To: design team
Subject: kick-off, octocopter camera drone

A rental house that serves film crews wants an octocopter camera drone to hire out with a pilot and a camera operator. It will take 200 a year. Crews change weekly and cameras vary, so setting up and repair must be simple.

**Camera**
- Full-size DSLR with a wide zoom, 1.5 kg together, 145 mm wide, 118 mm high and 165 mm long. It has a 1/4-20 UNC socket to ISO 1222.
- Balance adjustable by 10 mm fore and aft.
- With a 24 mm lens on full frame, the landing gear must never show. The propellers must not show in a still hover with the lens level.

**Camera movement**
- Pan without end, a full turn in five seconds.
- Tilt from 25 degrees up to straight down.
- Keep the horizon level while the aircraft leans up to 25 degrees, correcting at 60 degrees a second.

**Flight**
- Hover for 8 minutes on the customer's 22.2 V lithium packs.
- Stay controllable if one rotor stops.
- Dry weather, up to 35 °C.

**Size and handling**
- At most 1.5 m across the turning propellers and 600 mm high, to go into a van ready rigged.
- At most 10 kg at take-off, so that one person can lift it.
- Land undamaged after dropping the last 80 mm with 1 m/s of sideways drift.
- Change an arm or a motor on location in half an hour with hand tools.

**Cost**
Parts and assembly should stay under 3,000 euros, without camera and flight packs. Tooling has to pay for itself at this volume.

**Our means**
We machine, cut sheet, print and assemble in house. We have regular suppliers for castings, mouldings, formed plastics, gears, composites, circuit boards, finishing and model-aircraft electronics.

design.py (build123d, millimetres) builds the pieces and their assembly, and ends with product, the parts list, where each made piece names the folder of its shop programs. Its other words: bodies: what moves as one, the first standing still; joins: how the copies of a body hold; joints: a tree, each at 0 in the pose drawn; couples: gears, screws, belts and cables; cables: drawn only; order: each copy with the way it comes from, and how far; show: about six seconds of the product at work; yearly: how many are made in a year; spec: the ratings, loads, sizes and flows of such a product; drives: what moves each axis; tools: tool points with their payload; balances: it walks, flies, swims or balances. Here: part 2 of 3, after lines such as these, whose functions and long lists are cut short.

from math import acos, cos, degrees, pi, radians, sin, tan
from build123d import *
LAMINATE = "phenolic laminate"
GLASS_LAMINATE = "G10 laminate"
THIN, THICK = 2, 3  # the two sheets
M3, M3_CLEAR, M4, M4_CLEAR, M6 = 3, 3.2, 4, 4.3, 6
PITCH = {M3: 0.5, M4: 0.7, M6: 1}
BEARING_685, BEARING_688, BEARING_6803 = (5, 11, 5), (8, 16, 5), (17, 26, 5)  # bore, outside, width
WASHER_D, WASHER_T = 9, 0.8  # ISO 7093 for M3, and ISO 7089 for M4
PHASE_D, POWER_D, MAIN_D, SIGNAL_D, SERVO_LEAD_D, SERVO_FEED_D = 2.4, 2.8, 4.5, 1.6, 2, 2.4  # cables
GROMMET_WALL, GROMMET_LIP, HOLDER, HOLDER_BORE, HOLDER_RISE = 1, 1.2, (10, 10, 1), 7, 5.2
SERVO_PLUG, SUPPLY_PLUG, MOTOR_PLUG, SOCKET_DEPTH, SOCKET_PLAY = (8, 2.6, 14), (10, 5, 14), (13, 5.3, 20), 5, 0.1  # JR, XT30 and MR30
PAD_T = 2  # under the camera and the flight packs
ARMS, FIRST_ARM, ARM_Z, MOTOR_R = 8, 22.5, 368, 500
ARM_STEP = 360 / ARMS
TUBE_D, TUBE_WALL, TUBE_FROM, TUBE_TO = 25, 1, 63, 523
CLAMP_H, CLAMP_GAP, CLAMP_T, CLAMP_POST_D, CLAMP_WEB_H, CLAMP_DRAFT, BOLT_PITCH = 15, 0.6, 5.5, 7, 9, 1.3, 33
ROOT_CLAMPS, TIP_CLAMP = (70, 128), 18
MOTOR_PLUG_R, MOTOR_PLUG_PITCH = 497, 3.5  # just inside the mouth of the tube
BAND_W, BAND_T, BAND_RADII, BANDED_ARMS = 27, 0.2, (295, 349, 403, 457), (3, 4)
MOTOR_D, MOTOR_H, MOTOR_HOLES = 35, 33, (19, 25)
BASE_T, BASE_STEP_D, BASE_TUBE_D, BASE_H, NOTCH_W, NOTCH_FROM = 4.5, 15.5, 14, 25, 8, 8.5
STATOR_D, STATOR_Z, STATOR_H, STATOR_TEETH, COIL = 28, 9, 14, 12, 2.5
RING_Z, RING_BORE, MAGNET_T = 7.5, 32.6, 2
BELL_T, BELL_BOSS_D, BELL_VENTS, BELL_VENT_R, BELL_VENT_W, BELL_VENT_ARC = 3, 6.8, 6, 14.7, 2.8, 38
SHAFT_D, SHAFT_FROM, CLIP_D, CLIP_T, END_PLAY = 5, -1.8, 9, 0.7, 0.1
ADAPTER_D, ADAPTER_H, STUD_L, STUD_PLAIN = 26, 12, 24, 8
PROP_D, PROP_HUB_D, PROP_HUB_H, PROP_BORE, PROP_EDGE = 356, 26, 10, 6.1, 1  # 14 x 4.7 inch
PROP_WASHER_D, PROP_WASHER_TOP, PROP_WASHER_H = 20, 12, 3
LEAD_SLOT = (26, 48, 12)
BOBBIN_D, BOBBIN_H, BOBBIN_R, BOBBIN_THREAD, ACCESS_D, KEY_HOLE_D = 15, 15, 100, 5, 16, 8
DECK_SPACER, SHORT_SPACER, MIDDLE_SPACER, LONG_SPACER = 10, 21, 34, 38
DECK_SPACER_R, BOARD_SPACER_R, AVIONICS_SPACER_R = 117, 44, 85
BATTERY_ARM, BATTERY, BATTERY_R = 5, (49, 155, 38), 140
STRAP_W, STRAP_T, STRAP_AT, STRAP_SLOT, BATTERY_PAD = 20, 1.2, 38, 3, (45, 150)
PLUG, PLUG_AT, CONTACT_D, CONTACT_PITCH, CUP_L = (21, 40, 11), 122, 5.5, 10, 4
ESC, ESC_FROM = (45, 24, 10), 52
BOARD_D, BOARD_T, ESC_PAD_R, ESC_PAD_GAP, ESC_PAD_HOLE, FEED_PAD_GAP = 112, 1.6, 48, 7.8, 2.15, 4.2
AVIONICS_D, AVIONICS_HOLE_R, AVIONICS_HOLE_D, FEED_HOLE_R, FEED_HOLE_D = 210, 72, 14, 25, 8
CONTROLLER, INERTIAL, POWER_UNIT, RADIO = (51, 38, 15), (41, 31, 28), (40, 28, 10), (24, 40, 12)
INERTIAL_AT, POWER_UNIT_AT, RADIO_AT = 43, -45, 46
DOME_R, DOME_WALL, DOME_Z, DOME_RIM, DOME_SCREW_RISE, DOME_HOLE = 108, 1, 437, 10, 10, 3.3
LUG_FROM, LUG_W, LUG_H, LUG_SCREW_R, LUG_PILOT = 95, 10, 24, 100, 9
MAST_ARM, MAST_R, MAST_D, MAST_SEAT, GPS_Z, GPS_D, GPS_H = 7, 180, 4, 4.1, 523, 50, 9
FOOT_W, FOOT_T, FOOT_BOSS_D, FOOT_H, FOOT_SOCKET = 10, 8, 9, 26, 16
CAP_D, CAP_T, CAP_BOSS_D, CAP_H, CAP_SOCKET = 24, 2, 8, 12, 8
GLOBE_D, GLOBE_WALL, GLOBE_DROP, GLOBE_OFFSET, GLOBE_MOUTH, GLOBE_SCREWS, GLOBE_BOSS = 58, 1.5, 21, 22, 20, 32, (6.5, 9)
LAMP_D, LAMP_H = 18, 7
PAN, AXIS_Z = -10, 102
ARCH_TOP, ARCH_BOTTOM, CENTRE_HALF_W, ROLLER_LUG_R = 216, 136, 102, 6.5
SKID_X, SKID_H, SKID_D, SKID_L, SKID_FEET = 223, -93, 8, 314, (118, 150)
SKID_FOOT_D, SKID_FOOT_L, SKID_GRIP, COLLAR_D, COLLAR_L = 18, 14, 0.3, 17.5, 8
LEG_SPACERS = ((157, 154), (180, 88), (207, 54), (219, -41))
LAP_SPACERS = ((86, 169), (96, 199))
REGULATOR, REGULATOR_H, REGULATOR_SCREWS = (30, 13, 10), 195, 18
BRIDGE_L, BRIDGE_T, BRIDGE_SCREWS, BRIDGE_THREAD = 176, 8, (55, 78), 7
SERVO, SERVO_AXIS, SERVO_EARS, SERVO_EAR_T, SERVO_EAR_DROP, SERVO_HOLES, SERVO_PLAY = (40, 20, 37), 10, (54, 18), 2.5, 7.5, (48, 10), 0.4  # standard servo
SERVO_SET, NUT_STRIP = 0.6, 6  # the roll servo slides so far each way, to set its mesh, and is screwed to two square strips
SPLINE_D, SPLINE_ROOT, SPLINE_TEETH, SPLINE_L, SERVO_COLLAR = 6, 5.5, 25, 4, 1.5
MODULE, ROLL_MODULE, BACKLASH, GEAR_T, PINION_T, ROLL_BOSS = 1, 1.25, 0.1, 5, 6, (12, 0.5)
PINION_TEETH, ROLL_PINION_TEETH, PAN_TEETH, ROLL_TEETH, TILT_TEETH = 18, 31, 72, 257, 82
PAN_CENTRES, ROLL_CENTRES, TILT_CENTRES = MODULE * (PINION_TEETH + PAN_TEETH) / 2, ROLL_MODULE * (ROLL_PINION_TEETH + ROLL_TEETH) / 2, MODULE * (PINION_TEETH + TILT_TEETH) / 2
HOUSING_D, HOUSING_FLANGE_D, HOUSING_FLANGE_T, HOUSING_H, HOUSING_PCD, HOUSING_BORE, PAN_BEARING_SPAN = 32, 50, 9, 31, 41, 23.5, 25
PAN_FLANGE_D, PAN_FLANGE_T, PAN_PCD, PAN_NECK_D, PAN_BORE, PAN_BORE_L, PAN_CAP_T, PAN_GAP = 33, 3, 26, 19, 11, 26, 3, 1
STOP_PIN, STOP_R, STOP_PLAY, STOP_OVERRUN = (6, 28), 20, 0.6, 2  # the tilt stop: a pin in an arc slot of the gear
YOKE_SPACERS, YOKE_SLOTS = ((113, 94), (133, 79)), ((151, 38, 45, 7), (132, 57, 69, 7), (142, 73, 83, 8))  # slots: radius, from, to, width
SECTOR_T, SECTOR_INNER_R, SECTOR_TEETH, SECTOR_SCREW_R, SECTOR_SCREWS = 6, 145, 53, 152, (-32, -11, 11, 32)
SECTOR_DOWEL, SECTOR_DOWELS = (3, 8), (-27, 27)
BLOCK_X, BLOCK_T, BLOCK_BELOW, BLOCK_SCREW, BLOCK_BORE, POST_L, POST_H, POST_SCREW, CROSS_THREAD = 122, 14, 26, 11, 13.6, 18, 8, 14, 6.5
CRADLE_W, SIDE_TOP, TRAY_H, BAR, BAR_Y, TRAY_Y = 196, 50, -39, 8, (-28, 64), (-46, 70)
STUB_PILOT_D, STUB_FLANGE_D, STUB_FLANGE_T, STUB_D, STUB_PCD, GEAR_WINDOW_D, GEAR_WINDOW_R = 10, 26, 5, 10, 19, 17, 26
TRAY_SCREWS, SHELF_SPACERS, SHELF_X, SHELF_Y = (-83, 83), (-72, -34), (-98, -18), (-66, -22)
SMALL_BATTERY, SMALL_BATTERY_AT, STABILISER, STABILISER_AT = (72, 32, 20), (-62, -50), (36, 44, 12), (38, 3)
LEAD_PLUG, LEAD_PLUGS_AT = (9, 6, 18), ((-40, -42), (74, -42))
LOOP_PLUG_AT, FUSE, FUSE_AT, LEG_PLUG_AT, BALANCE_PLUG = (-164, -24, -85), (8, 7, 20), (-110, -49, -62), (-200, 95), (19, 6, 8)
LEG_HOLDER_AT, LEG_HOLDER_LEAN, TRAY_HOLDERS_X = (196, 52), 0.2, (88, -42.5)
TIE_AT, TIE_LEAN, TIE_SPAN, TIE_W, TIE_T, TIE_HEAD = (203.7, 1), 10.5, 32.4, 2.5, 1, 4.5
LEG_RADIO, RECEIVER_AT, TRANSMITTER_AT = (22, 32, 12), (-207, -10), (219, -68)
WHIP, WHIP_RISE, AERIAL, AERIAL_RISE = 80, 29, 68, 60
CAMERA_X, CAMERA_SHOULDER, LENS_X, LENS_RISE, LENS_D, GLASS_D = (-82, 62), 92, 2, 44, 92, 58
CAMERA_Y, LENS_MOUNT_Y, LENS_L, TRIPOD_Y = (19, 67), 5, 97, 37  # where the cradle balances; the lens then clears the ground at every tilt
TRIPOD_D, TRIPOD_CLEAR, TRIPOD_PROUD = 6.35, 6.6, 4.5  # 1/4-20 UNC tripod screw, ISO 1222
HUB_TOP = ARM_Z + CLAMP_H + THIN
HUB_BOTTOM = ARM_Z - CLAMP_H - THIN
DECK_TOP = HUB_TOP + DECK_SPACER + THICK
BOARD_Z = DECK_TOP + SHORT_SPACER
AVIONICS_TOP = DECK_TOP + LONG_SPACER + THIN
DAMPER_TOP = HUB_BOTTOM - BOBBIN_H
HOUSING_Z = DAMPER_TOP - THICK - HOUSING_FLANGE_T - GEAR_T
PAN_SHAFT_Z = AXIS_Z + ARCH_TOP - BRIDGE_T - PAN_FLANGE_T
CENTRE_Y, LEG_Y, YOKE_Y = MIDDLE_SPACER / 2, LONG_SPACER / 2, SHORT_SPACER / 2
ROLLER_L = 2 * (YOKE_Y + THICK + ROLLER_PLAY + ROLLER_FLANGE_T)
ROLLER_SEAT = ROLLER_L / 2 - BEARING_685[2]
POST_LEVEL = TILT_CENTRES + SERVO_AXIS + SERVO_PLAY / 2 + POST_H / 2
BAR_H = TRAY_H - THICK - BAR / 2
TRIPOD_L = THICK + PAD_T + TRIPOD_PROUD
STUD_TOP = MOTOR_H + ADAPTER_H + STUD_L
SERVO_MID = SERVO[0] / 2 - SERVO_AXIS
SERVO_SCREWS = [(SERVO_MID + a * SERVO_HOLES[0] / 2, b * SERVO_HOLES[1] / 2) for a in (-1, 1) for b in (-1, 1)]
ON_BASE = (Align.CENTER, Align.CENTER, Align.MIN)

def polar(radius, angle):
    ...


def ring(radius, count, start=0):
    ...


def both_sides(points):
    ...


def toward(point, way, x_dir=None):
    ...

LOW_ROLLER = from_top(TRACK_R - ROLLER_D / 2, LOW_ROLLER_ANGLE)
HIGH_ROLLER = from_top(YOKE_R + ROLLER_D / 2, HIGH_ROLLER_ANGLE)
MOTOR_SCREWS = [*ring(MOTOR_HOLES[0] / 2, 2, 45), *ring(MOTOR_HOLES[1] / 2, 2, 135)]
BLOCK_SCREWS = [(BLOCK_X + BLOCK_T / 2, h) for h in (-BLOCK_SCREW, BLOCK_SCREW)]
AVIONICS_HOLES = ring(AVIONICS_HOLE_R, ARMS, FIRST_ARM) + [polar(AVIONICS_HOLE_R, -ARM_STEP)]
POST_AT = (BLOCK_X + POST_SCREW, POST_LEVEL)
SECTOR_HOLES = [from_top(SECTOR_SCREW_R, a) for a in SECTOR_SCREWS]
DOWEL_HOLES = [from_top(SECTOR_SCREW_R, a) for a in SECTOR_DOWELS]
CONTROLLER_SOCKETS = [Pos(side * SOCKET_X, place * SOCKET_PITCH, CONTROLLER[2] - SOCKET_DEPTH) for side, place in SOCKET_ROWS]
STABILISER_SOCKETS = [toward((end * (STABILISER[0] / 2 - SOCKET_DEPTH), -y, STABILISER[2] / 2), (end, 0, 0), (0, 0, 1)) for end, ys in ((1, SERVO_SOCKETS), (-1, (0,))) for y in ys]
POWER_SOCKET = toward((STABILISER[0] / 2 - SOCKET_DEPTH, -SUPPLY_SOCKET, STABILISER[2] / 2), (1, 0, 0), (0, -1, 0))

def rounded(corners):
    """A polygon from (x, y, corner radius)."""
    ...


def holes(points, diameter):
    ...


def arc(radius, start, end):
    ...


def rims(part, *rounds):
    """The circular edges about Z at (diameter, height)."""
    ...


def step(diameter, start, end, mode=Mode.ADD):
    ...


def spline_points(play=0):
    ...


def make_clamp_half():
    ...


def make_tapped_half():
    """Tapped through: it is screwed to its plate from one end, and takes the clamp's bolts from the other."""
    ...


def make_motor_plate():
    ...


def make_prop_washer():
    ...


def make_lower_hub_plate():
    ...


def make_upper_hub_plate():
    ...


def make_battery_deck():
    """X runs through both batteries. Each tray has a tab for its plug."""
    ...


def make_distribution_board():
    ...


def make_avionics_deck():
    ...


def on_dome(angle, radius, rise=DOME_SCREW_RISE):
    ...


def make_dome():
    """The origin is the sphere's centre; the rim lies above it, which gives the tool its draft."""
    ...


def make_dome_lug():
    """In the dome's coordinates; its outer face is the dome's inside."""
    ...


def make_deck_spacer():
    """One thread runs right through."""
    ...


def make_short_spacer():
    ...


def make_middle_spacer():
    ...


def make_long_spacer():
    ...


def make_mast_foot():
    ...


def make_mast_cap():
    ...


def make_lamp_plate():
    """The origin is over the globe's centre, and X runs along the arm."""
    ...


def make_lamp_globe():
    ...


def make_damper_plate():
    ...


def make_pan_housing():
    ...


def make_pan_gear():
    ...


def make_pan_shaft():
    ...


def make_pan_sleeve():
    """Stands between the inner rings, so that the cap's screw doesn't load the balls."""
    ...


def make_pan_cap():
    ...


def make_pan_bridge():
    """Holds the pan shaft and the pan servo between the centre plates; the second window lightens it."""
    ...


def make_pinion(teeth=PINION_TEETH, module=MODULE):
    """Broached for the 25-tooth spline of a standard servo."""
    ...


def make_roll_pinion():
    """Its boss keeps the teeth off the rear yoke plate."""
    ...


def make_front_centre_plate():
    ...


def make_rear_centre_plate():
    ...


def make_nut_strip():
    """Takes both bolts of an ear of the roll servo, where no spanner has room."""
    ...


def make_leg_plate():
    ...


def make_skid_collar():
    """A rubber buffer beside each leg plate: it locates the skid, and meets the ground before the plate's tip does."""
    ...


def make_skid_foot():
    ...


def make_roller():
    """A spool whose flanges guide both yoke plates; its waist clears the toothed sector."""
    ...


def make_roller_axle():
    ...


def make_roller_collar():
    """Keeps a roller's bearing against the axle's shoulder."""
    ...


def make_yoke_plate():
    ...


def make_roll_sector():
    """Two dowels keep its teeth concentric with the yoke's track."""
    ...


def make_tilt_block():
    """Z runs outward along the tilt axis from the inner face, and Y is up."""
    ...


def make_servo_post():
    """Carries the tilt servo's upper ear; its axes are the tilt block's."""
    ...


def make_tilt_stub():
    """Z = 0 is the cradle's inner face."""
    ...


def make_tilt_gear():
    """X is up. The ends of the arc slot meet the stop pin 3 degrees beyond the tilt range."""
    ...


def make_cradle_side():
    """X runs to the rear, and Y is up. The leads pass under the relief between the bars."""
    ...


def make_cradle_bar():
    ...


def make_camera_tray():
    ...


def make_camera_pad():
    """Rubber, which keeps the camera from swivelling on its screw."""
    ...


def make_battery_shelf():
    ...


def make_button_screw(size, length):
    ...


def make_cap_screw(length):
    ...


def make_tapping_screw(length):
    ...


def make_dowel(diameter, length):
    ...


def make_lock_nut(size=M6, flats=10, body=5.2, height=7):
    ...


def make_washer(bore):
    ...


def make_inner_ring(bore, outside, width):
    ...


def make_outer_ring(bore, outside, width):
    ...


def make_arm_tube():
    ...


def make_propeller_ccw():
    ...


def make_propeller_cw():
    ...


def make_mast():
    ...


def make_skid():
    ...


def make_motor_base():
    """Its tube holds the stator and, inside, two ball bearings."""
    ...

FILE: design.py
def make_motor_bell():
    """Bell, magnets, shaft and M6 propeller adapter. The E-clip that carries the thrust lies under the base, in the eye of the motor plate.
    Air comes in under the skirt, passes the winding and leaves between the spokes, outside the adapter."""
    with BuildPart() as bell:
        step(MOTOR_D, RING_Z, MOTOR_H)
        chamfer(rims(bell, (MOTOR_D, MOTOR_H)), 1)
        step(RING_BORE, RING_Z, MOTOR_H - BELL_T, Mode.SUBTRACT)
        with BuildSketch(Plane.XY.offset(STATOR_Z)):
            Circle(RING_BORE / 2)
            Circle(RING_BORE / 2 - MAGNET_T, mode=Mode.SUBTRACT)
        extrude(amount=STATOR_H)
        with BuildSketch(Plane.XY.offset(MOTOR_H)):
            for k in range(BELL_VENTS):
                SlotArc(arc(BELL_VENT_R, 360 * k / BELL_VENTS, 360 * k / BELL_VENTS + BELL_VENT_ARC), BELL_VENT_W)
        extrude(amount=-BELL_T, mode=Mode.SUBTRACT)
        step(BELL_BOSS_D, BASE_H + END_PLAY, MOTOR_H)
        step(SHAFT_D, SHAFT_FROM, MOTOR_H)
        step(CLIP_D, -END_PLAY - CLIP_T, -END_PLAY)
        step(ADAPTER_D, MOTOR_H, MOTOR_H + ADAPTER_H)
        step(M6, MOTOR_H, STUD_TOP)
        chamfer(rims(bell, (M6, STUD_TOP)), 0.7)
    return bell.part


def make_stator():
    with BuildPart() as stator:
        with BuildSketch(Plane.XY.offset(STATOR_Z)):
            Circle(STATOR_D / 2)
            Circle(STATOR_D / 2 - 1, mode=Mode.SUBTRACT)
            with PolarLocations(STATOR_D / 2, STATOR_TEETH, 180 / STATOR_TEETH):
                Rectangle(4, 1.4, mode=Mode.SUBTRACT)
            Circle(BASE_TUBE_D / 2 + 1.5)
            with PolarLocations(STATOR_D / 2 - 3.2, STATOR_TEETH):
                Rectangle(5, 2)
            Circle(BASE_TUBE_D / 2 + 0.02, mode=Mode.SUBTRACT)
        extrude(amount=STATOR_H)
        with Locations((0, 0, STATOR_Z - COIL)), PolarLocations(STATOR_D / 2 - 3.3, STATOR_TEETH):
            Box(3.8, 4.2, STATOR_H + 2 * COIL, align=ON_BASE)
    return stator.part


def make_band():
    with BuildPart() as band:
        step(TUBE_D + 2 * BAND_T, -BAND_W / 2, BAND_W / 2)
        Hole(TUBE_D / 2)
    return band.part


def make_case(size, corner=2):
    with BuildPart() as case:
        with BuildSketch():
            RectangleRounded(*size[:2], corner)
        extrude(amount=size[2])
        chamfer(case.edges().group_by(Axis.Z)[-1], corner / 2)
    return case.part


def keyed(size, play=0):
    """A plug's section: two bevelled corners let it in one way only."""
    x, y, bevel = (size[0] + play) / 2, (size[1] + play) / 2, size[1] / 3
    return Face(Wire.make_polygon([(-x, -y), (x, -y), (x, y - bevel), (x - bevel, y), (bevel - x, y), (-x, y - bevel)]))


def make_keyed_plug(size):
    with BuildPart() as plug:
        extrude(keyed(size), amount=size[2])
    return plug.part


def sockets(places, size):
    for place in places:
        extrude(place * keyed(size, SOCKET_PLAY), amount=SOCKET_DEPTH, mode=Mode.SUBTRACT)


def make_flight_controller():
    with BuildPart() as controller:
        add(make_case(CONTROLLER))
        sockets(CONTROLLER_SOCKETS, SERVO_PLUG)
    return controller.part


def make_stabiliser():
    with BuildPart() as stabiliser:
        add(make_case(STABILISER))
        sockets(STABILISER_SOCKETS, SERVO_PLUG)
        sockets([POWER_SOCKET], SUPPLY_PLUG)
    return stabiliser.part


def make_speed_controller():
    with BuildPart() as controller:
        add(make_case(ESC))
        with Locations((0, 0, ESC[2])), GridLocations(0, 3, 1, 6):
            Box(ESC[0] - 14, 1.4, 3, mode=Mode.SUBTRACT)
    return controller.part


def make_battery(size):
    with BuildPart() as pack:
        Box(*size, align=ON_BASE)
        fillet(pack.edges(), 3)
    return pack.part


def make_battery_pad():
    with BuildPart() as pad:
        Box(*BATTERY_PAD, PAD_T, align=ON_BASE)
    return pad.part


def make_strap():
    height = BATTERY[2] + PAD_T + THICK
    with BuildPart() as strap:
        with BuildSketch(Plane.XZ), Locations((0, height / 2 - THICK)):
            RectangleRounded(BATTERY[0] + 2 * STRAP_T, height + 2 * STRAP_T, 2 * STRAP_T)
            Rectangle(BATTERY[0], height, mode=Mode.SUBTRACT)
        extrude(amount=STRAP_W / 2, both=True)
    return strap.part


def make_plug(size):
    """A mated pair with its seam."""
    with BuildPart() as plug:
        add(make_case(size, 1.5))
        with Locations((0, 0, size[2])):
            Box(size[0], 0.8, 2, mode=Mode.SUBTRACT)
    return plug.part


def make_battery_plug():
    with BuildPart() as plug:
        add(make_plug(PLUG))
        with BuildSketch(Plane.XZ), Locations((0, PLUG[2] / 2)), GridLocations(CONTACT_PITCH, 0, 2, 1):
            Circle(CONTACT_D / 2)
        extrude(amount=PLUG[1], both=True, mode=Mode.SUBTRACT)
    return plug.part


def make_plug_contact():
    """Pin and socket, mated, with a solder cup at each end."""
    with BuildPart() as contact:
        step(CONTACT_D, -PLUG[1] / 2, PLUG[1] / 2)
        with Locations((0, 0, -PLUG[1] / 2), (0, 0, PLUG[1] / 2)):
            Hole(MAIN_D / 2, CUP_L)
    return contact.part


def make_grommet(length, width, panel):
    """For a hole or slot of these sizes; Z = 0 is the panel's underside."""
    with BuildPart() as grommet:
        for grow, start, height, mode in ((GROMMET_LIP, -GROMMET_LIP, GROMMET_LIP, Mode.ADD), (0, 0, panel, Mode.ADD), (GROMMET_LIP, panel, GROMMET_LIP, Mode.ADD), (-GROMMET_WALL, -GROMMET_LIP, panel + 2 * GROMMET_LIP, Mode.SUBTRACT)):
            with BuildSketch(Plane.XY.offset(start)):
                if length > width:
                    SlotOverall(length + 2 * grow, width + 2 * grow)
                else:
                    Circle(width / 2 + grow)
            extrude(amount=height, mode=mode)
    return grommet.part


def make_cable_holder():
    """The leads run along X."""
    with BuildPart() as holder:
        Box(*HOLDER, align=ON_BASE)
        with BuildSketch(Plane.YZ), Locations((0, HOLDER_RISE)):
            Circle(HOLDER_BORE / 2 + 1.2)
            Circle(HOLDER_BORE / 2, mode=Mode.SUBTRACT)
        extrude(amount=HOLDER[0] / 4, both=True)
    return holder.part


def make_cable_tie():
    """Round a leg plate, whose inner face is Y = 0, and the leads behind it."""
    x, leads = TIE_SPAN / 2, HOLDER_BORE + 2
    with BuildPart() as tie:
        with BuildSketch() as loop:
            Polygon((-x, -THICK), (x, -THICK), (x, 0), (leads / 2, leads), (-leads / 2, leads), (-x, 0), align=None)
            inside = loop.sketch_local
            offset(amount=TIE_T)
            add(inside, mode=Mode.SUBTRACT)
        extrude(amount=TIE_W / 2, both=True)
        with Locations((x + TIE_HEAD / 2, -THICK / 2)):
            Box(TIE_HEAD, TIE_HEAD, TIE_HEAD)
    return tie.part


def make_gps():
    with BuildPart() as puck:
        step(GPS_D, 0, GPS_H)
        fillet(rims(puck, (GPS_D, GPS_H)), 5)
        fillet(rims(puck, (GPS_D, 0)), 2)
    return puck.part


def make_lamp():
    with BuildPart() as lamp:
        step(LAMP_D, -LAMP_H, 0)
        fillet(rims(lamp, (LAMP_D, -LAMP_H)), 4)
    return lamp.part


def make_bobbin():
    with BuildPart() as bobbin:
        with BuildSketch(Plane.XZ):
            Rectangle(BOBBIN_D / 2, BOBBIN_H, align=Align.MIN)
            with Locations((BOBBIN_D / 2 + 2.5, BOBBIN_H / 2)):
                Circle(5, mode=Mode.SUBTRACT)
        revolve(axis=Axis.Z)
        with Locations((0, 0, 0), (0, 0, BOBBIN_H)):
            Hole(M4 / 2, BOBBIN_THREAD)
    return bobbin.part


def make_servo_case():
    """The origin is on the output's axis, in the top face."""
    with BuildPart() as case:
        with BuildSketch(), Locations((SERVO_MID, 0)):
            RectangleRounded(*SERVO[:2], 2)
        extrude(amount=-SERVO[2])
        with BuildSketch(Plane.XY.offset(-SERVO_EAR_DROP)):
            with Locations((SERVO_MID, 0)):
                RectangleRounded(*SERVO_EARS, 1)
            holes(SERVO_SCREWS, M3_CLEAR + 0.2)
        extrude(amount=-SERVO_EAR_T)
        Hole(SPLINE_D / 2 + 0.03, 8)
    return case.part


def make_servo_output():
    top = SERVO_COLLAR + SPLINE_L
    with BuildPart() as output:
        step(SPLINE_D, -7.9, 0.05)
        step(SPLINE_D + 3, 0.05, SERVO_COLLAR)
        with BuildSketch(Plane.XY.offset(SERVO_COLLAR)):
            Polygon(*spline_points(), align=None)
        extrude(amount=SPLINE_L)
        step(M3, top - 8, top, Mode.SUBTRACT)
    return output.part


def make_regulator():
    with BuildPart() as regulator:
        add(make_case(REGULATOR))
        with GridLocations(REGULATOR_SCREWS, 0, 2, 1):
            Hole(M3 / 2, 6)
    return regulator.part


def make_receiver():
    with BuildPart() as receiver:
        add(make_case(LEG_RADIO))
        with Locations(toward((0, 0, LEG_RADIO[2] / 2), (*polar(1, 180 - WHIP_RISE), 0))):
            Cylinder(3, WHIP, align=ON_BASE)
    return receiver.part


def make_transmitter():
    way = Vector(*polar(1, AERIAL_RISE), 0)
    root = Vector(4, 4, LEG_RADIO[2] / 2)
    with BuildPart() as transmitter:
        add(make_case(LEG_RADIO))
        with BuildSketch():
            with GridLocations(0, 20, 1, 2):
                SlotCenterToCenter(36, 7)
            with GridLocations(36, 20, 2, 2):
                Circle(1.7, mode=Mode.SUBTRACT)
        extrude(amount=1.5)
        with Locations(toward(root, way)):
            Cylinder(2.5, AERIAL, align=ON_BASE)
        with Locations(toward(root + way * (AERIAL - 30), way)):
            Cylinder(4, 16, align=ON_BASE)
        with Locations(root + way * AERIAL):
            Sphere(7)
    return transmitter.part


def make_camera_body():
    """X and Y are the cradle's; Z = 0 is the base, with its 1/4-20 socket."""
    left, right = CAMERA_X
    front, back = CAMERA_Y
    top = CAMERA_SHOULDER
    with BuildPart() as body:
        outline = rounded([(left, 0, 4), (right, 0, 4), (right, top, 14), (LENS_X + 34, top + 2, 6), (LENS_X + 20, top + 22, 10), (LENS_X - 20, top + 22, 10), (LENS_X - 34, top + 2, 6), (left, top - 6, 16)])
        extrude(Plane.XZ.offset(-back) * outline, amount=back - front)
        fillet(body.faces().sort_by(Axis.Y)[0].edges() + body.faces().sort_by(Axis.Y)[-1].edges(), 3)
        with BuildPart():
            with BuildSketch(), Locations((left + 17.5, front - 4)):
                RectangleRounded(34, 44, 14)
            grip = extrude(amount=top - 12)
            fillet(grip.edges().group_by(Axis.Z)[-1], 9)
        hood = rounded([(LENS_X - 36, LENS_RISE - 30, 10), (LENS_X + 36, LENS_RISE - 30, 10), (LENS_X + 36, top - 14, 10), (LENS_X + 16, top + 18, 8), (LENS_X - 16, top + 18, 8), (LENS_X - 36, top - 14, 10)])
        extrude(Plane.XZ.offset(-front - 5) * hood, amount=front + 5 - LENS_MOUNT_Y)
        with Locations((right - 19, (front + back) / 2, top - 2)):
            Cylinder(11, 9, align=ON_BASE)  # mode dial
        with Locations((LENS_X, back - 16, top + 21)):
            Box(20, 20, 4, align=ON_BASE)  # hot shoe
        with Locations((0, back, 40)):
            Box(70, 1.6, 50, mode=Mode.SUBTRACT)  # screen
        with Locations((LENS_X, back, top + 6)):
            Box(32, 12, 20)  # eyepiece
        with Locations((LENS_X, TRIPOD_Y, 0)):
            Hole(TRIPOD_D / 2, 8)
    return body.part


def make_lens():
    """Z runs forward from the mount."""
    barrel, hood = LENS_D / 2 - 6, LENS_D / 2
    with BuildPart() as lens:
        with BuildSketch(Plane.XZ):
            Polygon((0, 0), (33, 0), (33, 8), (barrel - 2, 14), (barrel - 2, 21), (barrel, 22), (barrel, 38), (barrel - 2, 39), (barrel - 2, 48), (barrel + 1, 49), (barrel + 1, 66), (barrel - 1, 67), (barrel - 1, 73), (hood - 2, 79), (hood - 2, 85), (hood, 86), (hood, LENS_L), (hood - 3, LENS_L), (hood - 4, LENS_L - 5), (GLASS_D / 2 + 2, LENS_L - 9), (GLASS_D / 2, LENS_L - 9), (GLASS_D / 2, LENS_L - 16), (0, LENS_L - 16), align=None)
        revolve(axis=Axis.Z)
    return lens.part


def make_lens_glass():
    with BuildPart() as glass:
        with BuildSketch(Plane.XZ):
            with BuildLine():
                Polyline((0, LENS_L - 4), (0, LENS_L - 16), (GLASS_D / 2, LENS_L - 16), (GLASS_D / 2, LENS_L - 11))
                TangentArc((0, LENS_L - 4), (GLASS_D / 2, LENS_L - 11), tangent=(1, 0))
            make_face()
        revolve(axis=Axis.Z)
    return glass.part


def make_tripod_screw():
    with BuildPart() as screw:
        step(12, 0, 10)
        step(TRIPOD_D, -TRIPOD_L, 0)
        with BuildSketch(Plane.XY.offset(10)):
            Circle(11)
            holes(ring(12, 6), 6)
        extrude(amount=5)
    return screw.part


# Places

UP, DOWN, FLIP = (0, 0, 1), (0, 0, -1), Rot(180, 0, 0)
ALONG_X = Rot(0, 90, 0)
SIDES = (-1, 1)
HUB = Rot(0, 0, FIRST_ARM)
ARM = [Rot(0, 0, FIRST_ARM + k * ARM_STEP) * Pos(0, 0, ARM_Z) for k in range(ARMS)]
TIP = [arm * Pos(MOTOR_R, 0, 0) for arm in ARM]
MOTOR = [tip * Pos(0, 0, CLAMP_H + THIN) for tip in TIP]
PROP_Z = MOTOR_H + ADAPTER_H
PROP = [motor * Pos(0, 0, PROP_Z) * Rot(0, 0, -FIRST_ARM - k * ARM_STEP) for k, motor in enumerate(MOTOR)]
ROOT_CLAMP = [arm * Pos(r, 0, 0) for arm in ARM for r in ROOT_CLAMPS]
END_CLAMP = [tip * Pos(side * TIP_CLAMP, 0, 0) for tip in TIP for side in SIDES]
MAST = ARM[MAST_ARM] * Pos(MAST_R, 0, 0)
UNDER_ROOT, UNDER_END = ([clamp * FLIP for clamp in clamps] for clamps in (ROOT_CLAMP, END_CLAMP))
GLOBE = MAST * Pos(-GLOBE_OFFSET, 0, -CLAMP_H - THIN)
TRAY = [Rot(0, 0, FIRST_ARM + BATTERY_ARM * ARM_STEP + turn) * Pos(BATTERY_R, 0, DECK_TOP) for turn in (0, 180)]
DECK_POSTS, BOARD_POSTS, AVIONICS_POSTS = ring(DECK_SPACER_R, ARMS), ring(BOARD_SPACER_R, 4), ring(AVIONICS_SPACER_R, 4)
BOBBINS = ring(BOBBIN_R, ARMS)
LUG_ANGLES = [ARM_STEP + 90 * k for k in range(4)]
GIMBAL = Pos(0, 0, AXIS_Z) * Rot(0, 0, PAN)
HOUSING = Pos(0, 0, HOUSING_Z) * Rot(0, 0, PAN)
PAN_SHAFT = Pos(0, 0, PAN_SHAFT_Z) * Rot(0, 0, PAN)


def flat(points, z, way=UP):
    return [toward((x, y, z), way, (1, 0, 0)) for x, y in points]


def at_posts(clamps, z):
    """Both posts of each clamp half, at the height z over the tube's axis."""
    return [clamp * Pos(0, side * BOLT_PITCH / 2, z) for clamp in clamps for side in SIDES]


def across(points, y, side):
    """Places in the gimbal at (x, height), with Z pointing to the front (side -1) or the rear."""
    return [GIMBAL * toward((x, y, h), (0, side, 0), (1, 0, 0)) for x, h in points]


def upright(rear_face, side=1):
    """A plate that stands across the gimbal; side -1 turns it over to the left."""
    return GIMBAL * toward((0, rear_face, 0), (0, -side, 0), (side, 0, 0))


def sideways(x, side, y=0, h=0):
    """A place in the gimbal with Z along X and its own X up."""
    return GIMBAL * toward((x, y, h), (side, 0, 0), UP)


def outward(x, side, h=0):
    """A place in the gimbal with Z along X and its own Y up."""
    return GIMBAL * toward((x, 0, h), (side, 0, 0), (0, side, 0))


SERVOS = [  # pan, roll, tilt
    GIMBAL * Pos(PAN_CENTRES, 0, ARCH_TOP - BRIDGE_T + SERVO_EAR_DROP),
    across([(0, ROLL_CENTRES)], CENTRE_Y + THIN - SERVO_EAR_DROP, -1)[0],
    GIMBAL * toward((BLOCK_X - SERVO_EAR_DROP - SERVO_EAR_T, 0, TILT_CENTRES), (-1, 0, 0), DOWN),
]
OUTPUTS = [servo * Rot(0, 0, turn) for servo, turn in zip(SERVOS, (180 / PINION_TEETH, 180 / ROLL_PINION_TEETH - 90, 180 / PINION_TEETH))]
ROLLER_CENTRES = both_sides([LOW_ROLLER]) + both_sides([HIGH_ROLLER])
ROLLERS = across(ROLLER_CENTRES, 0, 1)
ROLLER_BEARINGS = [roller * Pos(0, 0, z) for roller in ROLLERS for z in (-ROLLER_L / 2, ROLLER_SEAT)]
PAN_BEARINGS = [HOUSING * Pos(0, 0, PAN_GAP + z) for z in (0, PAN_BEARING_SPAN)]
BLOCKS = [outward(side * BLOCK_X, side) for side in SIDES]
STUBS = [sideways(side * CRADLE_W / 2, side) for side in SIDES]
COLLARS = [place for side in SIDES for place in across([(x * SKID_X, SKID_H) for x in SIDES], side * (LEG_Y + THICK + COLLAR_L / 2), 1)]
CAMERA = GIMBAL * Pos(0, 0, TRAY_H + PAD_T)
STABILISER_PLACE = GIMBAL * Pos(*STABILISER_AT, TRAY_H - THICK) * FLIP
TIE = GIMBAL * Pos(TIE_AT[0], -LEG_Y, TIE_AT[1]) * Rot(0, -TIE_LEAN, 0)
LENS = CAMERA * toward((LENS_X, LENS_MOUNT_Y, LENS_RISE), (0, -1, 0))
SHELF_H = BAR_H - BAR / 2 - SHORT_SPACER
YOKE_SCREWS = both_sides([*YOKE_SPACERS, *BLOCK_SCREWS]) + [POST_AT]
BRIDGE_HOLES = both_sides([(x, ARCH_TOP - BRIDGE_T / 2) for x in BRIDGE_SCREWS])
LEAD_SLOTS = [arm * Pos((LEAD_SLOT[0] + LEAD_SLOT[1]) / 2, 0, -ARM_Z) for arm in ARM]
LEG_HOLDERS = [GIMBAL * toward((x * LEG_HOLDER_AT[0], y * LEG_Y, LEG_HOLDER_AT[1]), (0, -y, 0), (-x * LEG_HOLDER_LEAN, 0, 1)) for y in SIDES for x in (1, -1)]
TRAY_HOLDERS = [GIMBAL * toward((x, STABILISER_AT[1], TRAY_H - THICK), DOWN, (x, 0, 0)) for x in TRAY_HOLDERS_X]
LOOP_PLUG, FUSE_HOLDER = (GIMBAL * toward(at, (-1, 0.3, -0.3), (0.3, 1, 0)) for at in (LOOP_PLUG_AT, FUSE_AT))
LEG_PLUG = GIMBAL * toward((LEG_PLUG_AT[0], LEAD_PLUG[1] / 2 - LEG_Y, LEG_PLUG_AT[1]), (0.35, 0, 1), (1, 0, -0.35))
BALANCE_END = toward((20, -PLUG_AT, -30), DOWN, (1, -1, 0))
EAR = -SERVO_EAR_DROP - SERVO_EAR_T

AT = {
    "Arm tube": [arm * Pos(TUBE_FROM, 0, 0) * ALONG_X for arm in ARM],
    "Marker band": [ARM[k] * Pos(r, 0, 0) * ALONG_X for k in BANDED_ARMS for r in BAND_RADII],
    "Clamp half": [*ROOT_CLAMP, *UNDER_END, MAST, MAST * FLIP],
    "Tapped half": UNDER_ROOT + END_CLAMP,
    "Clamp screw": at_posts(UNDER_ROOT + END_CLAMP, CLAMP_H + THIN),
    "Clamp bolt": at_posts(ROOT_CLAMP, CLAMP_H + THIN),
    "Tip bolt": at_posts(UNDER_END, CLAMP_H),
    "Mast bolt": at_posts([MAST * FLIP], CLAMP_H + THIN),
    "Motor plate": [tip * Pos(0, 0, CLAMP_H) for tip in TIP],
    "Motor screw": [motor * place for motor in MOTOR for place in flat(MOTOR_SCREWS, -THIN, DOWN)],
    "Motor base": MOTOR,
    "Stator": MOTOR,
    "Motor bell": MOTOR,
    "Motor plug": [arm * toward((MOTOR_PLUG_R, 0, 0), (1, 0, 0), (0, 1, 0)) for arm in ARM],
    "Propeller CCW": PROP[0::2],
    "Propeller CW": PROP[1::2],
    "Prop washer": [prop * Pos(0, 0, PROP_HUB_H) for prop in PROP],
    "Prop nut": [prop * Pos(0, 0, PROP_HUB_H + PROP_WASHER_H) for prop in PROP],
    "Lower hub plate": [HUB * Pos(0, 0, HUB_BOTTOM)],
    "Upper hub plate": [HUB * Pos(0, 0, HUB_TOP - THIN)],
    "Deck spacer": flat(DECK_POSTS, HUB_TOP),
    "Hub screw": flat(DECK_POSTS, HUB_TOP - THIN, DOWN),
    "Battery deck": [Rot(0, 0, FIRST_ARM + BATTERY_ARM * ARM_STEP) * Pos(0, 0, DECK_TOP - THICK)],
    "Deck screw": flat(DECK_POSTS, DECK_TOP) + flat(BOARD_POSTS + AVIONICS_POSTS, DECK_TOP - THICK, DOWN) + flat(BOARD_POSTS, BOARD_Z + BOARD_T) + flat(AVIONICS_POSTS, AVIONICS_TOP),
    "Short spacer": flat(BOARD_POSTS, DECK_TOP) + across(both_sides(YOKE_SPACERS), -YOKE_Y, 1) + [GIMBAL * Pos(x, BAR_Y[0], SHELF_H) for x in SHELF_SPACERS],
    "Middle spacer": across(both_sides(LAP_SPACERS), -CENTRE_Y, 1),
    "Long spacer": flat(AVIONICS_POSTS, DECK_TOP) + across(both_sides(LEG_SPACERS), -LEG_Y, 1),
    "Speed controller": [arm * Pos(ESC_FROM + ESC[0] / 2, 0, DECK_TOP - ARM_Z) for arm in ARM],
    "Distribution board": [Pos(0, 0, BOARD_Z)],
    "Avionics deck": [Pos(0, 0, AVIONICS_TOP - THIN)],
    "Flight controller": [Pos(0, 0, AVIONICS_TOP)],
    "Signal plug": [Pos(0, 0, AVIONICS_TOP) * socket for socket in CONTROLLER_SOCKETS],
    "Inertial unit": [Pos(0, INERTIAL_AT, AVIONICS_TOP)],
    "Power unit": [Pos(0, POWER_UNIT_AT, AVIONICS_TOP)],
    "Radio receiver": [Pos(RADIO_AT, 0, AVIONICS_TOP)],
    "Telemetry radio": [Pos(-RADIO_AT, 0, AVIONICS_TOP)],
    "Dome lug": [Pos(0, 0, DOME_Z) * Rot(0, 0, a) for a in LUG_ANGLES],
    "Lug screw": flat([polar(LUG_SCREW_R, a) for a in LUG_ANGLES], AVIONICS_TOP - THIN, DOWN),
    "Dome": [Pos(0, 0, DOME_Z)],
    "Dome screw": [Pos(0, 0, DOME_Z) * on_dome(a, DOME_R) for a in LUG_ANGLES],
    "Battery pad": TRAY,
    "Flight battery": [tray * Pos(0, 0, PAD_T) for tray in TRAY],
    "Battery strap": [tray * Pos(0, side * STRAP_AT, 0) for tray in TRAY for side in SIDES],
    "Battery plug": [tray * Pos(0, -PLUG_AT, 0) for tray in TRAY],
    "Plug contact": [tray * toward((side * CONTACT_PITCH / 2, -PLUG_AT, PLUG[2] / 2), (0, 1, 0)) for tray in TRAY for side in SIDES],
    "Balance plug": [tray * BALANCE_END for tray in TRAY],
    "Hub grommet": [slot * Pos(0, 0, HUB_TOP - THIN) for slot in LEAD_SLOTS],
    "Deck grommet": [slot * Pos(0, 0, DECK_TOP - THICK) for slot in LEAD_SLOTS],
    "Signal grommet": flat(AVIONICS_HOLES, AVIONICS_TOP - THIN),
    "Feed grommet": [Pos(0, -FEED_HOLE_R, AVIONICS_TOP - THIN)],
    "Mast foot": [MAST * Pos(0, 0, CLAMP_H) * Rot(0, 0, 90)],
    "Mast": [MAST * Pos(0, 0, CLAMP_H + FOOT_H - FOOT_SOCKET)],
    "Mast cap": [MAST * Pos(0, 0, GPS_Z - CAP_H - ARM_Z)],
    "Satellite receiver": [MAST * Pos(0, 0, GPS_Z - ARM_Z)],
    "Lamp plate": [GLOBE],
    "Status lamp": [GLOBE],
    "Lamp globe": [GLOBE * Pos(0, 0, -GLOBE_DROP)],
    "Globe screw": [GLOBE * place for place in flat(ring(GLOBE_SCREWS / 2, 2, 90), THIN)],
    "Bobbin": flat(BOBBINS, DAMPER_TOP),
    "Upper bobbin screw": flat(BOBBINS, HUB_BOTTOM + THIN),
    "Bobbin washer": flat(BOBBINS, DAMPER_TOP - THICK, DOWN),
    "Lower bobbin screw": flat(BOBBINS, DAMPER_TOP - THICK - WASHER_T, DOWN),
    "Damper plate": [Pos(0, 0, DAMPER_TOP - THICK)],
    "Pan housing": [Pos(0, 0, HOUSING_Z)],
    "Pan gear": [Pos(0, 0, HOUSING_Z)],
    "Housing screw": flat(ring(HOUSING_PCD / 2, 4, 45), DAMPER_TOP),
    "Pan bearing inner": PAN_BEARINGS,
    "Pan bearing outer": PAN_BEARINGS,
    "Pan shaft": [PAN_SHAFT],
    "Pan sleeve": [PAN_BEARINGS[0] * Pos(0, 0, BEARING_6803[2])],
    "Pan cap": [PAN_BEARINGS[1] * Pos(0, 0, BEARING_6803[2])],
    "Pan cap screw": [PAN_BEARINGS[1] * Pos(0, 0, BEARING_6803[2] + PAN_CAP_T)],
    "Flange screw": [PAN_SHAFT * place for place in flat(ring(PAN_PCD / 2, 4, 45), 0, DOWN)],
    "Pan bridge": [GIMBAL * Pos(0, 0, ARCH_TOP - BRIDGE_T)],
    "Servo case": SERVOS,
    "Servo output": OUTPUTS,
    "Pinion": [output * Pos(0, 0, SERVO_COLLAR) for output in OUTPUTS[0::2]],
    "Roll pinion": [OUTPUTS[1] * Pos(0, 0, SERVO_COLLAR)],
    "Pinion washer": [output * Pos(0, 0, SERVO_COLLAR + PINION_T) for output in OUTPUTS],
    "Pinion screw": [output * Pos(0, 0, SERVO_COLLAR + PINION_T + WASHER_T) for output in OUTPUTS],
    "Servo screw": [SERVOS[0] * p for p in flat(SERVO_SCREWS, EAR, DOWN)] + [SERVOS[2] * p for p in flat(SERVO_SCREWS, -SERVO_EAR_DROP)],
    "Servo bolt": [SERVOS[1] * p for p in flat(SERVO_SCREWS, EAR, DOWN)],

    "Nut strip": [SERVOS[1] * Pos(x, 0, THIN - SERVO_EAR_DROP + NUT_STRIP / 2) for x, _ in SERVO_SCREWS[::2]],
    "Front centre plate": [upright(-CENTRE_Y)],
    "Rear centre plate": [upright(CENTRE_Y + THIN)],
    "Centre screw": [p for side in SIDES for p in across(BRIDGE_HOLES + both_sides([LOW_ROLLER]), side * (CENTRE_Y + THIN), side)],
    "Servo regulator": across([(0, REGULATOR_H)], -CENTRE_Y, 1),
    "Regulator screw": across(both_sides([(REGULATOR_SCREWS / 2, REGULATOR_H)]), -CENTRE_Y - THIN, -1),
    "Leg plate": [upright(-LEG_Y), upright(-LEG_Y - THICK, -1), upright(LEG_Y + THICK), upright(LEG_Y, -1)],
    "Lap screw": [p for side in SIDES for p in across(both_sides([HIGH_ROLLER, *LAP_SPACERS]), side * (LEG_Y + THICK), side)],
    "Leg screw": [p for side in SIDES for p in across(both_sides(LEG_SPACERS), side * (LEG_Y + THICK), side)],
    "Skid": across([(side * SKID_X, SKID_H) for side in SIDES], 0, 1),
    "Skid collar": COLLARS,
    "Skid foot": [p for y in SKID_FEET for side in SIDES for p in across([(x * SKID_X, SKID_H) for x in SIDES], side * y, 1)],
    "Gimbal receiver": across([RECEIVER_AT], LEG_Y, -1),
    "Video transmitter": across([TRANSMITTER_AT], LEG_Y, -1),
    "Roller": ROLLERS,
    "Roller axle": ROLLERS,
    "Roller bearing inner": ROLLER_BEARINGS,
    "Roller bearing outer": ROLLER_BEARINGS,
    "Roller collar": [roller * turn * Pos(0, 0, ROLLER_L / 2) for roller in ROLLERS for turn in (FLIP, Location())],
    "Yoke plate": [upright(-YOKE_Y), upright(YOKE_Y + THICK)],
    "Yoke screw": [p for side in SIDES for p in across(YOKE_SCREWS, side * (YOKE_Y + THICK), side)],
    "Roll sector": [upright(YOKE_Y) * Rot(0, 0, 90)],
    "Sector screw": across(SECTOR_HOLES, YOKE_Y + THICK, 1),
    "Sector dowel": across(DOWEL_HOLES, YOKE_Y - SECTOR_T, 1),
    "Tilt block": BLOCKS,
    "Stop pin": [BLOCKS[1] * Pos(0, -STOP_R, BLOCK_T - STOP_PIN[1])],
    "Servo post": [outward(BLOCK_X, 1, POST_LEVEL)],
    "Tilt bearing inner": BLOCKS,
    "Tilt bearing outer": BLOCKS,
    "Tilt stub": STUBS,
    "Stub screw": [stub * p for stub in STUBS for p in flat(ring(STUB_PCD / 2, 3), 0, DOWN)],
    "Tilt gear": [STUBS[1] * Pos(0, 0, THICK + STUB_FLANGE_T)],
    "Gear screw": [STUBS[1] * p for p in flat(ring(STUB_PCD / 2, 3, 60), THICK + STUB_FLANGE_T + GEAR_T)],
    "Cradle side": [outward(x, 1) for x in (-CRADLE_W / 2 - THICK, CRADLE_W / 2)],
    "Cradle bar": [GIMBAL * Pos(0, y, BAR_H) for y in BAR_Y],
    "Bar screw": [sideways(side * (CRADLE_W / 2 + THICK), side, y, BAR_H) for side in SIDES for y in BAR_Y],
    "Camera tray": [GIMBAL * Pos(0, 0, TRAY_H - THICK)],
    "Tray screw": [GIMBAL * Pos(x, y, TRAY_H) for x in TRAY_SCREWS for y in BAR_Y],
    "Hanger screw": [GIMBAL * Pos(x, BAR_Y[0], TRAY_H) for x in SHELF_SPACERS],
    "Battery shelf": [GIMBAL * Pos(0, 0, SHELF_H - THIN)],
    "Shelf screw": [GIMBAL * Pos(x, BAR_Y[0], SHELF_H - THIN) * FLIP for x in SHELF_SPACERS],
    "Gimbal battery": [GIMBAL * Pos(*SMALL_BATTERY_AT, SHELF_H)],
    "Stabiliser": [STABILISER_PLACE],
    "Servo plug": [STABILISER_PLACE * socket for socket in STABILISER_SOCKETS],
    "Supply plug": [STABILISER_PLACE * POWER_SOCKET],
    "Lead plug": [GIMBAL * Pos(x, y, TRAY_H) for x, y in LEAD_PLUGS_AT],
    "Pack plug": [LOOP_PLUG],
    "Pack fuse": [FUSE_HOLDER],
    "Leg plug": [LEG_PLUG],
    "Cable holder": LEG_HOLDERS + TRAY_HOLDERS,
    "Cable tie": [TIE],
    "Camera pad": [GIMBAL * Pos(0, 0, TRAY_H)],
    "Camera body": [CAMERA],
    "Lens": [LENS],
    "Lens glass": [LENS],
    "Tripod screw": [GIMBAL * Pos(LENS_X, TRIPOD_Y, TRAY_H - THICK) * FLIP],
}


def placed(name, piece):
    return [place * piece for place in AT[name]]


if __name__ == "__main__":
    m3x6, m3x8, m3x10, m3x12 = (make_button_screw(M3, length) for length in (6, 8, 10, 12))
    assembly = Compound(children=[
        *placed("Lower hub plate", make_lower_hub_plate()),  # Lower hub plate
        *placed("Upper hub plate", make_upper_hub_plate()),  # Upper hub plate
        *placed("Arm tube", make_arm_tube()),  # Arm tube
        *placed("Marker band", make_band()),  # Marker band
        *placed("Clamp half", make_clamp_half()),  # Clamp half
        *placed("Tapped half", make_tapped_half()),  # Tapped half
        *placed("Clamp screw", m3x8),  # Clamp screw
        *placed("Clamp bolt", make_cap_screw(25)),  # Clamp bolt
        *placed("Tip bolt", make_cap_screw(20)),  # Tip bolt
        *placed("Mast bolt", make_cap_screw(40)),  # Mast bolt
        *placed("Motor plate", make_motor_plate()),  # Motor plate
        *placed("Motor screw", m3x6),  # Motor screw
        *placed("Motor base", make_motor_base()),  # Motor base
        *placed("Stator", make_stator()),  # Stator
        *placed("Motor bell", make_motor_bell()),  # Motor bell
        *placed("Motor plug", make_keyed_plug(MOTOR_PLUG)),  # Motor plug
        *placed("Propeller CCW", make_propeller_ccw()),  # Propeller CCW
        *placed("Propeller CW", make_propeller_cw()),  # Propeller CW
        *placed("Prop washer", make_prop_washer()),  # Prop washer
        *placed("Prop nut", make_lock_nut()),  # Prop nut
        *placed("Deck spacer", make_deck_spacer()),  # Deck spacer
        *placed("Hub screw", m3x6),  # Hub screw
        *placed("Battery deck", make_battery_deck()),  # Battery deck
        *placed("Deck screw", m3x8),  # Deck screw
        *placed("Short spacer", make_short_spacer()),  # Short spacer
        *placed("Middle spacer", make_middle_spacer()),  # Middle spacer
        *placed("Long spacer", make_long_spacer()),  # Long spacer
        *placed("Speed controller", make_speed_controller()),  # Speed controller
        *placed("Distribution board", make_distribution_board()),  # Distribution board
        *placed("Avionics deck", make_avionics_deck()),  # Avionics deck
        *placed("Flight controller", make_flight_controller()),  # Flight controller
        *placed("Signal plug", make_keyed_plug(SERVO_PLUG)),  # Signal plug
        *placed("Inertial unit", make_case(INERTIAL)),  # Inertial unit
        *placed("Power unit", make_case(POWER_UNIT)),  # Power unit
        *placed("Radio receiver", make_case(RADIO)),  # Radio receiver
        *placed("Telemetry radio", make_case(RADIO)),  # Telemetry radio
        *placed("Dome lug", make_dome_lug()),  # Dome lug
        *placed("Lug screw", make_tapping_screw(9.5)),  # Lug screw
        *placed("Dome", make_dome()),  # Dome
        *placed("Dome screw", make_tapping_screw(9.5)),  # Dome screw
        *placed("Battery pad", make_battery_pad()),  # Battery pad
        *placed("Flight battery", make_battery(BATTERY)),  # Flight battery
        *placed("Battery strap", make_strap()),  # Battery strap
        *placed("Battery plug", make_battery_plug()),  # Battery plug
        *placed("Plug contact", make_plug_contact()),  # Plug contact
        *placed("Balance plug", make_case(BALANCE_PLUG, 1)),  # Balance plug
        *placed("Hub grommet", make_grommet(LEAD_SLOT[1] - LEAD_SLOT[0], LEAD_SLOT[2], THIN)),  # Hub grommet
        *placed("Deck grommet", make_grommet(LEAD_SLOT[1] - LEAD_SLOT[0], LEAD_SLOT[2], THICK)),  # Deck grommet
        *placed("Signal grommet", make_grommet(AVIONICS_HOLE_D, AVIONICS_HOLE_D, THIN)),  # Signal grommet
        *placed("Feed grommet", make_grommet(FEED_HOLE_D, FEED_HOLE_D, THIN)),  # Feed grommet
        *placed("Mast foot", make_mast_foot()),  # Mast foot
        *placed("Mast", make_mast()),  # Mast
        *placed("Mast cap", make_mast_cap()),  # Mast cap
        *placed("Satellite receiver", make_gps()),  # Satellite receiver
        *placed("Lamp plate", make_lamp_plate()),  # Lamp plate
        *placed("Status lamp", make_lamp()),  # Status lamp
        *placed("Lamp globe", make_lamp_globe()),  # Lamp globe
        *placed("Globe screw", make_tapping_screw(9.5)),  # Globe screw
        *placed("Bobbin", make_bobbin()),  # Bobbin
        *placed("Upper bobbin screw", make_button_screw(M4, 6)),  # Upper bobbin screw
        *placed("Bobbin washer", make_washer(M4_CLEAR)),  # Bobbin washer
        *placed("Lower bobbin screw", make_button_screw(M4, 8)),  # Lower bobbin screw
        *placed("Damper plate", make_damper_plate()),  # Damper plate
        *placed("Pan housing", make_pan_housing()),  # Pan housing
        *placed("Pan gear", make_pan_gear()),  # Pan gear
        *placed("Housing screw", make_button_screw(M3, 16)),  # Housing screw
        *placed("Pan bearing inner", make_inner_ring(*BEARING_6803)),  # Pan bearing inner
        *placed("Pan bearing outer", make_outer_ring(*BEARING_6803)),  # Pan bearing outer
        *placed("Pan shaft", make_pan_shaft()),  # Pan shaft
        *placed("Pan sleeve", make_pan_sleeve()),  # Pan sleeve
        *placed("Pan cap", make_pan_cap()),  # Pan cap
        *placed("Pan cap screw", make_button_screw(M6, 16)),  # Pan cap screw
        *placed("Flange screw", m3x10),  # Flange screw
        *placed("Pan bridge", make_pan_bridge()),  # Pan bridge
        *placed("Servo case", make_servo_case()),  # Servo case
        *placed("Servo output", make_servo_output()),  # Servo output
        *placed("Pinion", make_pinion()),  # Pinion
        *placed("Roll pinion", make_roll_pinion()),  # Roll pinion
        *placed("Pinion washer", make_washer(M3_CLEAR)),  # Pinion washer
        *placed("Pinion screw", m3x8),  # Pinion screw
        *placed("Servo screw", m3x8),  # Servo screw
        *placed("Servo bolt", m3x10),  # Servo bolt
        *placed("Nut strip", make_nut_strip()),  # Nut strip
        *placed("Front centre plate", make_front_centre_plate()),  # Front centre plate
        *placed("Rear centre plate", make_rear_centre_plate()),  # Rear centre plate
        *placed("Centre screw", m3x8),  # Centre screw
        *placed("Servo regulator", make_regulator()),  # Servo regulator
        *placed("Regulator screw", m3x6),  # Regulator screw
        *placed("Leg plate", make_leg_plate()),  # Leg plate
        *placed("Lap screw", m3x12),  # Lap screw
        *placed("Leg screw", m3x10),  # Leg screw
        *placed("Skid", make_skid()),  # Skid
        *placed("Skid collar", make_skid_collar()),  # Skid collar
        *placed("Skid foot", make_skid_foot()),  # Skid foot
        *placed("Gimbal receiver", make_receiver()),  # Gimbal receiver
        *placed("Video transmitter", make_transmitter()),  # Video transmitter
        *placed("Roller", make_roller()),  # Roller
        *placed("Roller axle", make_roller_axle()),  # Roller axle
        *placed("Roller bearing inner", make_inner_ring(*BEARING_685)),  # Roller bearing inner
        *placed("Roller bearing outer", make_outer_ring(*BEARING_685)),  # Roller bearing outer
        *placed("Roller collar", make_roller_collar()),  # Roller collar
        *placed("Yoke plate", make_yoke_plate()),  # Yoke plate
        *placed("Yoke screw", m3x8),  # Yoke screw
        *placed("Roll sector", make_roll_sector()),  # Roll sector
        *placed("Sector screw", m3x8),  # Sector screw
        *placed("Sector dowel", make_dowel(*SECTOR_DOWEL)),  # Sector dowel
        *placed("Tilt block", make_tilt_block()),  # Tilt block
        *placed("Stop pin", make_dowel(*STOP_PIN)),  # Stop pin
        *placed("Servo post", make_servo_post()),  # Servo post
        *placed("Tilt bearing inner", make_inner_ring(*BEARING_688)),  # Tilt bearing inner
        *placed("Tilt bearing outer", make_outer_ring(*BEARING_688)),  # Tilt bearing outer
        *placed("Tilt stub", make_tilt_stub()),  # Tilt stub
        *placed("Stub screw", m3x8),  # Stub screw
        *placed("Tilt gear", make_tilt_gear()),  # Tilt gear
        *placed("Gear screw", m3x10),  # Gear screw
        *placed("Cradle side", make_cradle_side()),  # Cradle side
        *placed("Cradle bar", make_cradle_bar()),  # Cradle bar
        *placed("Bar screw", m3x10),  # Bar screw
        *placed("Camera tray", make_camera_tray()),  # Camera tray
        *placed("Tray screw", m3x10),  # Tray screw
        *placed("Hanger screw", make_button_screw(M3, 16)),  # Hanger screw
        *placed("Battery shelf", make_battery_shelf()),  # Battery shelf
        *placed("Shelf screw", m3x8),  # Shelf screw
        *placed("Gimbal battery", make_battery(SMALL_BATTERY)),  # Gimbal battery
        *placed("Stabiliser", make_stabiliser()),  # Stabiliser
        *placed("Servo plug", make_keyed_plug(SERVO_PLUG)),  # Servo plug
        *placed("Supply plug", make_keyed_plug(SUPPLY_PLUG)),  # Supply plug
        *placed("Lead plug", make_case(LEAD_PLUG, 1.5)),  # Lead plug
        *placed("Pack plug", make_case(LEAD_PLUG, 1.5)),  # Pack plug
        *placed("Pack fuse", make_case(FUSE)),  # Pack fuse
        *placed("Leg plug", make_case(LEAD_PLUG, 1.5)),  # Leg plug
        *placed("Cable holder", make_cable_holder()),  # Cable holder
        *placed("Cable tie", make_cable_tie()),  # Cable tie
        *placed("Camera pad", make_camera_pad()),  # Camera pad
        *placed("Camera body", make_camera_body()),  # Camera body
        *placed("Lens", make_lens()),  # Lens
        *placed("Lens glass", make_lens_glass()),  # Lens glass
        *placed("Tripod screw", make_tripod_screw()),  # Tripod screw
    ])


# The product


def n(name, *numbers):
    """The names of a piece's copies: those numbered, or all."""
    return [f"{name}-{k}" for k in numbers or range(1, len(AT[name]) + 1)]


def share(name, k, of=ARMS):
    """The copies that belong to the k-th of several like units."""
    each = len(AT[name]) // of
    return n(name, *range(k * each + 1, (k + 1) * each + 1))


def span(name, first, last):
    return n(name, *range(first, last + 1))


def every(*names):
    return [copy for name in names for copy in n(name)]


def point(frame, *p):
    return [round(v, 2) for v in (frame * Pos(*p)).position]


def way(frame, *d):
    return [round(v, 5) for v in ((frame * Pos(*d)).position - frame.position).normalized()]


def made(material, finish, *names):
    return {name: {"folder": name.lower().replace(" ", "_"), "material": material, "finish": finish} for name in names}


def standard(size, *names, finish="stainless steel 304"):
    return {name: {"bought": size, "finish": finish} for name in names}


def unit(title, finish, grams, material="ABS", **more):
    return {"bought": title, "finish": finish, "material": material, "grams": grams, **more}


def thread(size, start, end, pitch=None, male=False):
    return {"male": male, "d": size, "pitch": pitch or PITCH[size], "from": start, "to": end}


CARBON, BLACK_ANODISED, BLACK, ALUMINIUM = "#26282c plastic", "#17181a anodised", "#141414 plastic", "aluminium 6061-T6"
MOTOR_NAME = "brushless outrunner motor 2814 with M6 propeller adapter, balanced, 400 rpm/V, 22.2 V 18 A"
SERVO_NAME = "standard metal-geared multi-turn servo with magnetic encoder, 6 V 2.5 A, 1.2 N m, 600 deg/s"
# Each plug is drawn mated with its socket, as one piece
PLUG_NAME = "XT90-S anti-spark plug and socket 90 A"
CAMERA_NAME = "DSLR camera with wide zoom lens"
PIECES = {
    **made(LAMINATE, CARBON, "Lower hub plate", "Upper hub plate", "Motor plate", "Avionics deck", "Lamp plate", "Battery shelf"),
    **made(GLASS_LAMINATE, CARBON, "Battery deck", "Damper plate", "Front centre plate", "Rear centre plate", "Leg plate", "Yoke plate", "Cradle side", "Camera tray"),
    **made(ALUMINIUM, BLACK_ANODISED, "Mast foot", "Mast cap", "Pan bridge", "Tilt block", "Servo post", "Nut strip", "Cradle bar", "Roll sector", "Tilt gear"),
    **made(ALUMINIUM, ALUMINIUM, "Deck spacer", "Short spacer", "Middle spacer", "Long spacer", "Pan housing", "Pan gear", "Pan sleeve", "Pan cap", "Roller collar"),
    **made(ALUMINIUM, "#c79a6b anodised", "Prop washer"),
    **made("aluminium 7075-T6", ALUMINIUM, "Pan shaft", "Roller axle", "Tilt stub"),
    **made("brass C360", "brass C360", "Pinion", "Roll pinion"),
    **made("aluminium A380", "#17181a paint", "Clamp half", "Tapped half"),
    **made("acetal (POM)", BLACK, "Roller"),
    **made("PC", "#0b0c10 paint", "Dome"),
    **made("PA12", BLACK, "Dome lug"),
    **made("PA12", "#e0b818 plastic", "Lamp globe"),
    **made("rubber EPDM", "black rubber", "Skid foot", "Skid collar", "Camera pad"),
    **made("FR4", "green plastic", "Distribution board"),
    **standard("ISO7380 M3x6", "Motor screw", "Hub screw", "Regulator screw"),
    **standard("ISO7380 M3x8", "Clamp screw", "Deck screw", "Pinion screw", "Servo screw", "Centre screw", "Yoke screw", "Sector screw", "Stub screw", "Shelf screw"),
    **standard("ISO7380 M3x10", "Flange screw", "Servo bolt", "Leg screw", "Gear screw", "Bar screw", "Tray screw"),
    **standard("ISO7380 M3x12", "Lap screw"),
    **standard("ISO7380 M3x16", "Hanger screw", "Housing screw"),
    **standard("ISO7380 M4x6", "Upper bobbin screw"),
    **standard("ISO7380 M4x8", "Lower bobbin screw"),
    **standard("ISO7380 M6x16", "Pan cap screw"),
    **standard("ISO4762 M3x20", "Tip bolt"),
    **standard("ISO4762 M3x25", "Clamp bolt"),
    **standard("ISO4762 M3x40", "Mast bolt"),
    **standard("ISO2338 3x8", "Sector dowel"),
    **standard("ISO2338 6x28", "Stop pin"),
    **standard("ISO7040 M6", "Prop nut", finish="blackened steel"),
    **standard("ISO7089 M4", "Bobbin washer"),
    **standard("TAPPING 2.9x9.5", "Lug screw", "Dome screw", "Globe screw", finish="blackened steel"),
    **standard("BEARING 685", "Roller bearing inner", "Roller bearing outer"),
    **standard("BEARING 688", "Tilt bearing inner", "Tilt bearing outer"),
    **standard("BEARING 6803", "Pan bearing inner", "Pan bearing outer"),
    "Pinion washer": unit("large washer ISO 7093 M3", "stainless steel 304", 0.35, "stainless steel 304"),
    "Arm tube": unit("roll-wrapped carbon-fibre boom tube 25 x 23 x 460", CARBON, 54, "carbon fibre"),
    "Skid": unit("pultruded carbon-fibre rod 8 x 314", CARBON, 25, "carbon fibre"),
    "Mast": unit("pultruded carbon-fibre rod 4 x 126", CARBON, 2.5, "carbon fibre"),
    "Motor base": unit(MOTOR_NAME, BLACK_ANODISED, 19, ALUMINIUM, threads=[thread(M3, [x, y, 0], [x, y, BASE_T]) for x, y in MOTOR_SCREWS]),
    "Stator": unit(MOTOR_NAME, "copper", 46, "electrical steel M270-35A"),
    "Motor bell": unit(MOTOR_NAME, BLACK_ANODISED, 76, ALUMINIUM, threads=[thread(M6, [0, 0, STUD_TOP], [0, 0, STUD_TOP - STUD_L + STUD_PLAIN], male=True)]),
    "Motor plug": unit("MR30 keyed three-pole plug and socket 30 A", "#e0b818 plastic", 3, "PA6"),
    "Propeller CCW": unit("balanced beech propeller 14 x 4.7 inch, counter-clockwise", "beech", 20, "beech"),
    "Propeller CW": unit("balanced beech propeller 14 x 4.7 inch, clockwise", "beech", 20, "beech"),
    "Signal plug": unit("keyed three-pole JR plug 3 A", BLACK, 0.4, "PA6"),
    "Servo plug": unit("keyed three-pole JR plug 3 A", BLACK, 0.4, "PA6"),
    "Supply plug": unit("XT30 plug 15 A", "#e0b818 plastic", 1.5, "PA6"),
    "Marker band": unit("red heat-shrink sleeve 25 x 27", "#b0262c plastic", 0.5, "PVC", flexible=True),
    "Speed controller": unit("brushless speed controller 6S 40 A with leads", "#14301f plastic", 32),
    "Flight controller": unit("multirotor flight controller 5 V 2 W with barometer", "#2a2c30 plastic", 34),
    "Inertial unit": unit("damped inertial measuring unit 5 V", "#8c9096 plastic", 45),
    "Power unit": unit("power and voltage monitor unit, 22.2 V to 5 V 3 A", "#8a1c20 plastic", 26),
    "Radio receiver": unit("2.4 GHz receiver, 8 channels, 5 V", BLACK, 14),
    "Telemetry radio": unit("868 MHz telemetry radio 5 V", BLACK, 18),
    "Satellite receiver": unit("GPS receiver with compass 5 V", "#3a3d42 plastic", 24),
    "Status lamp": unit("LED status lamp module 5 V 0.5 W", "white plastic", 4),
    "Flight battery": unit("lithium-polymer pack 6S 22.2 V 5 Ah 30C with balance lead", "#2f6fd0 plastic", 720),
    "Battery pad": unit("self-adhesive hook-and-loop pad 45 x 150, both halves", "#2b2b2e plastic", 5, "fabric"),
    "Battery strap": unit("hook-and-loop strap 20 x 300", "#2b2b2e plastic", 6, "fabric", flexible=True),
    "Battery plug": unit(PLUG_NAME, "#7a2028 plastic", 6, "PA6"),
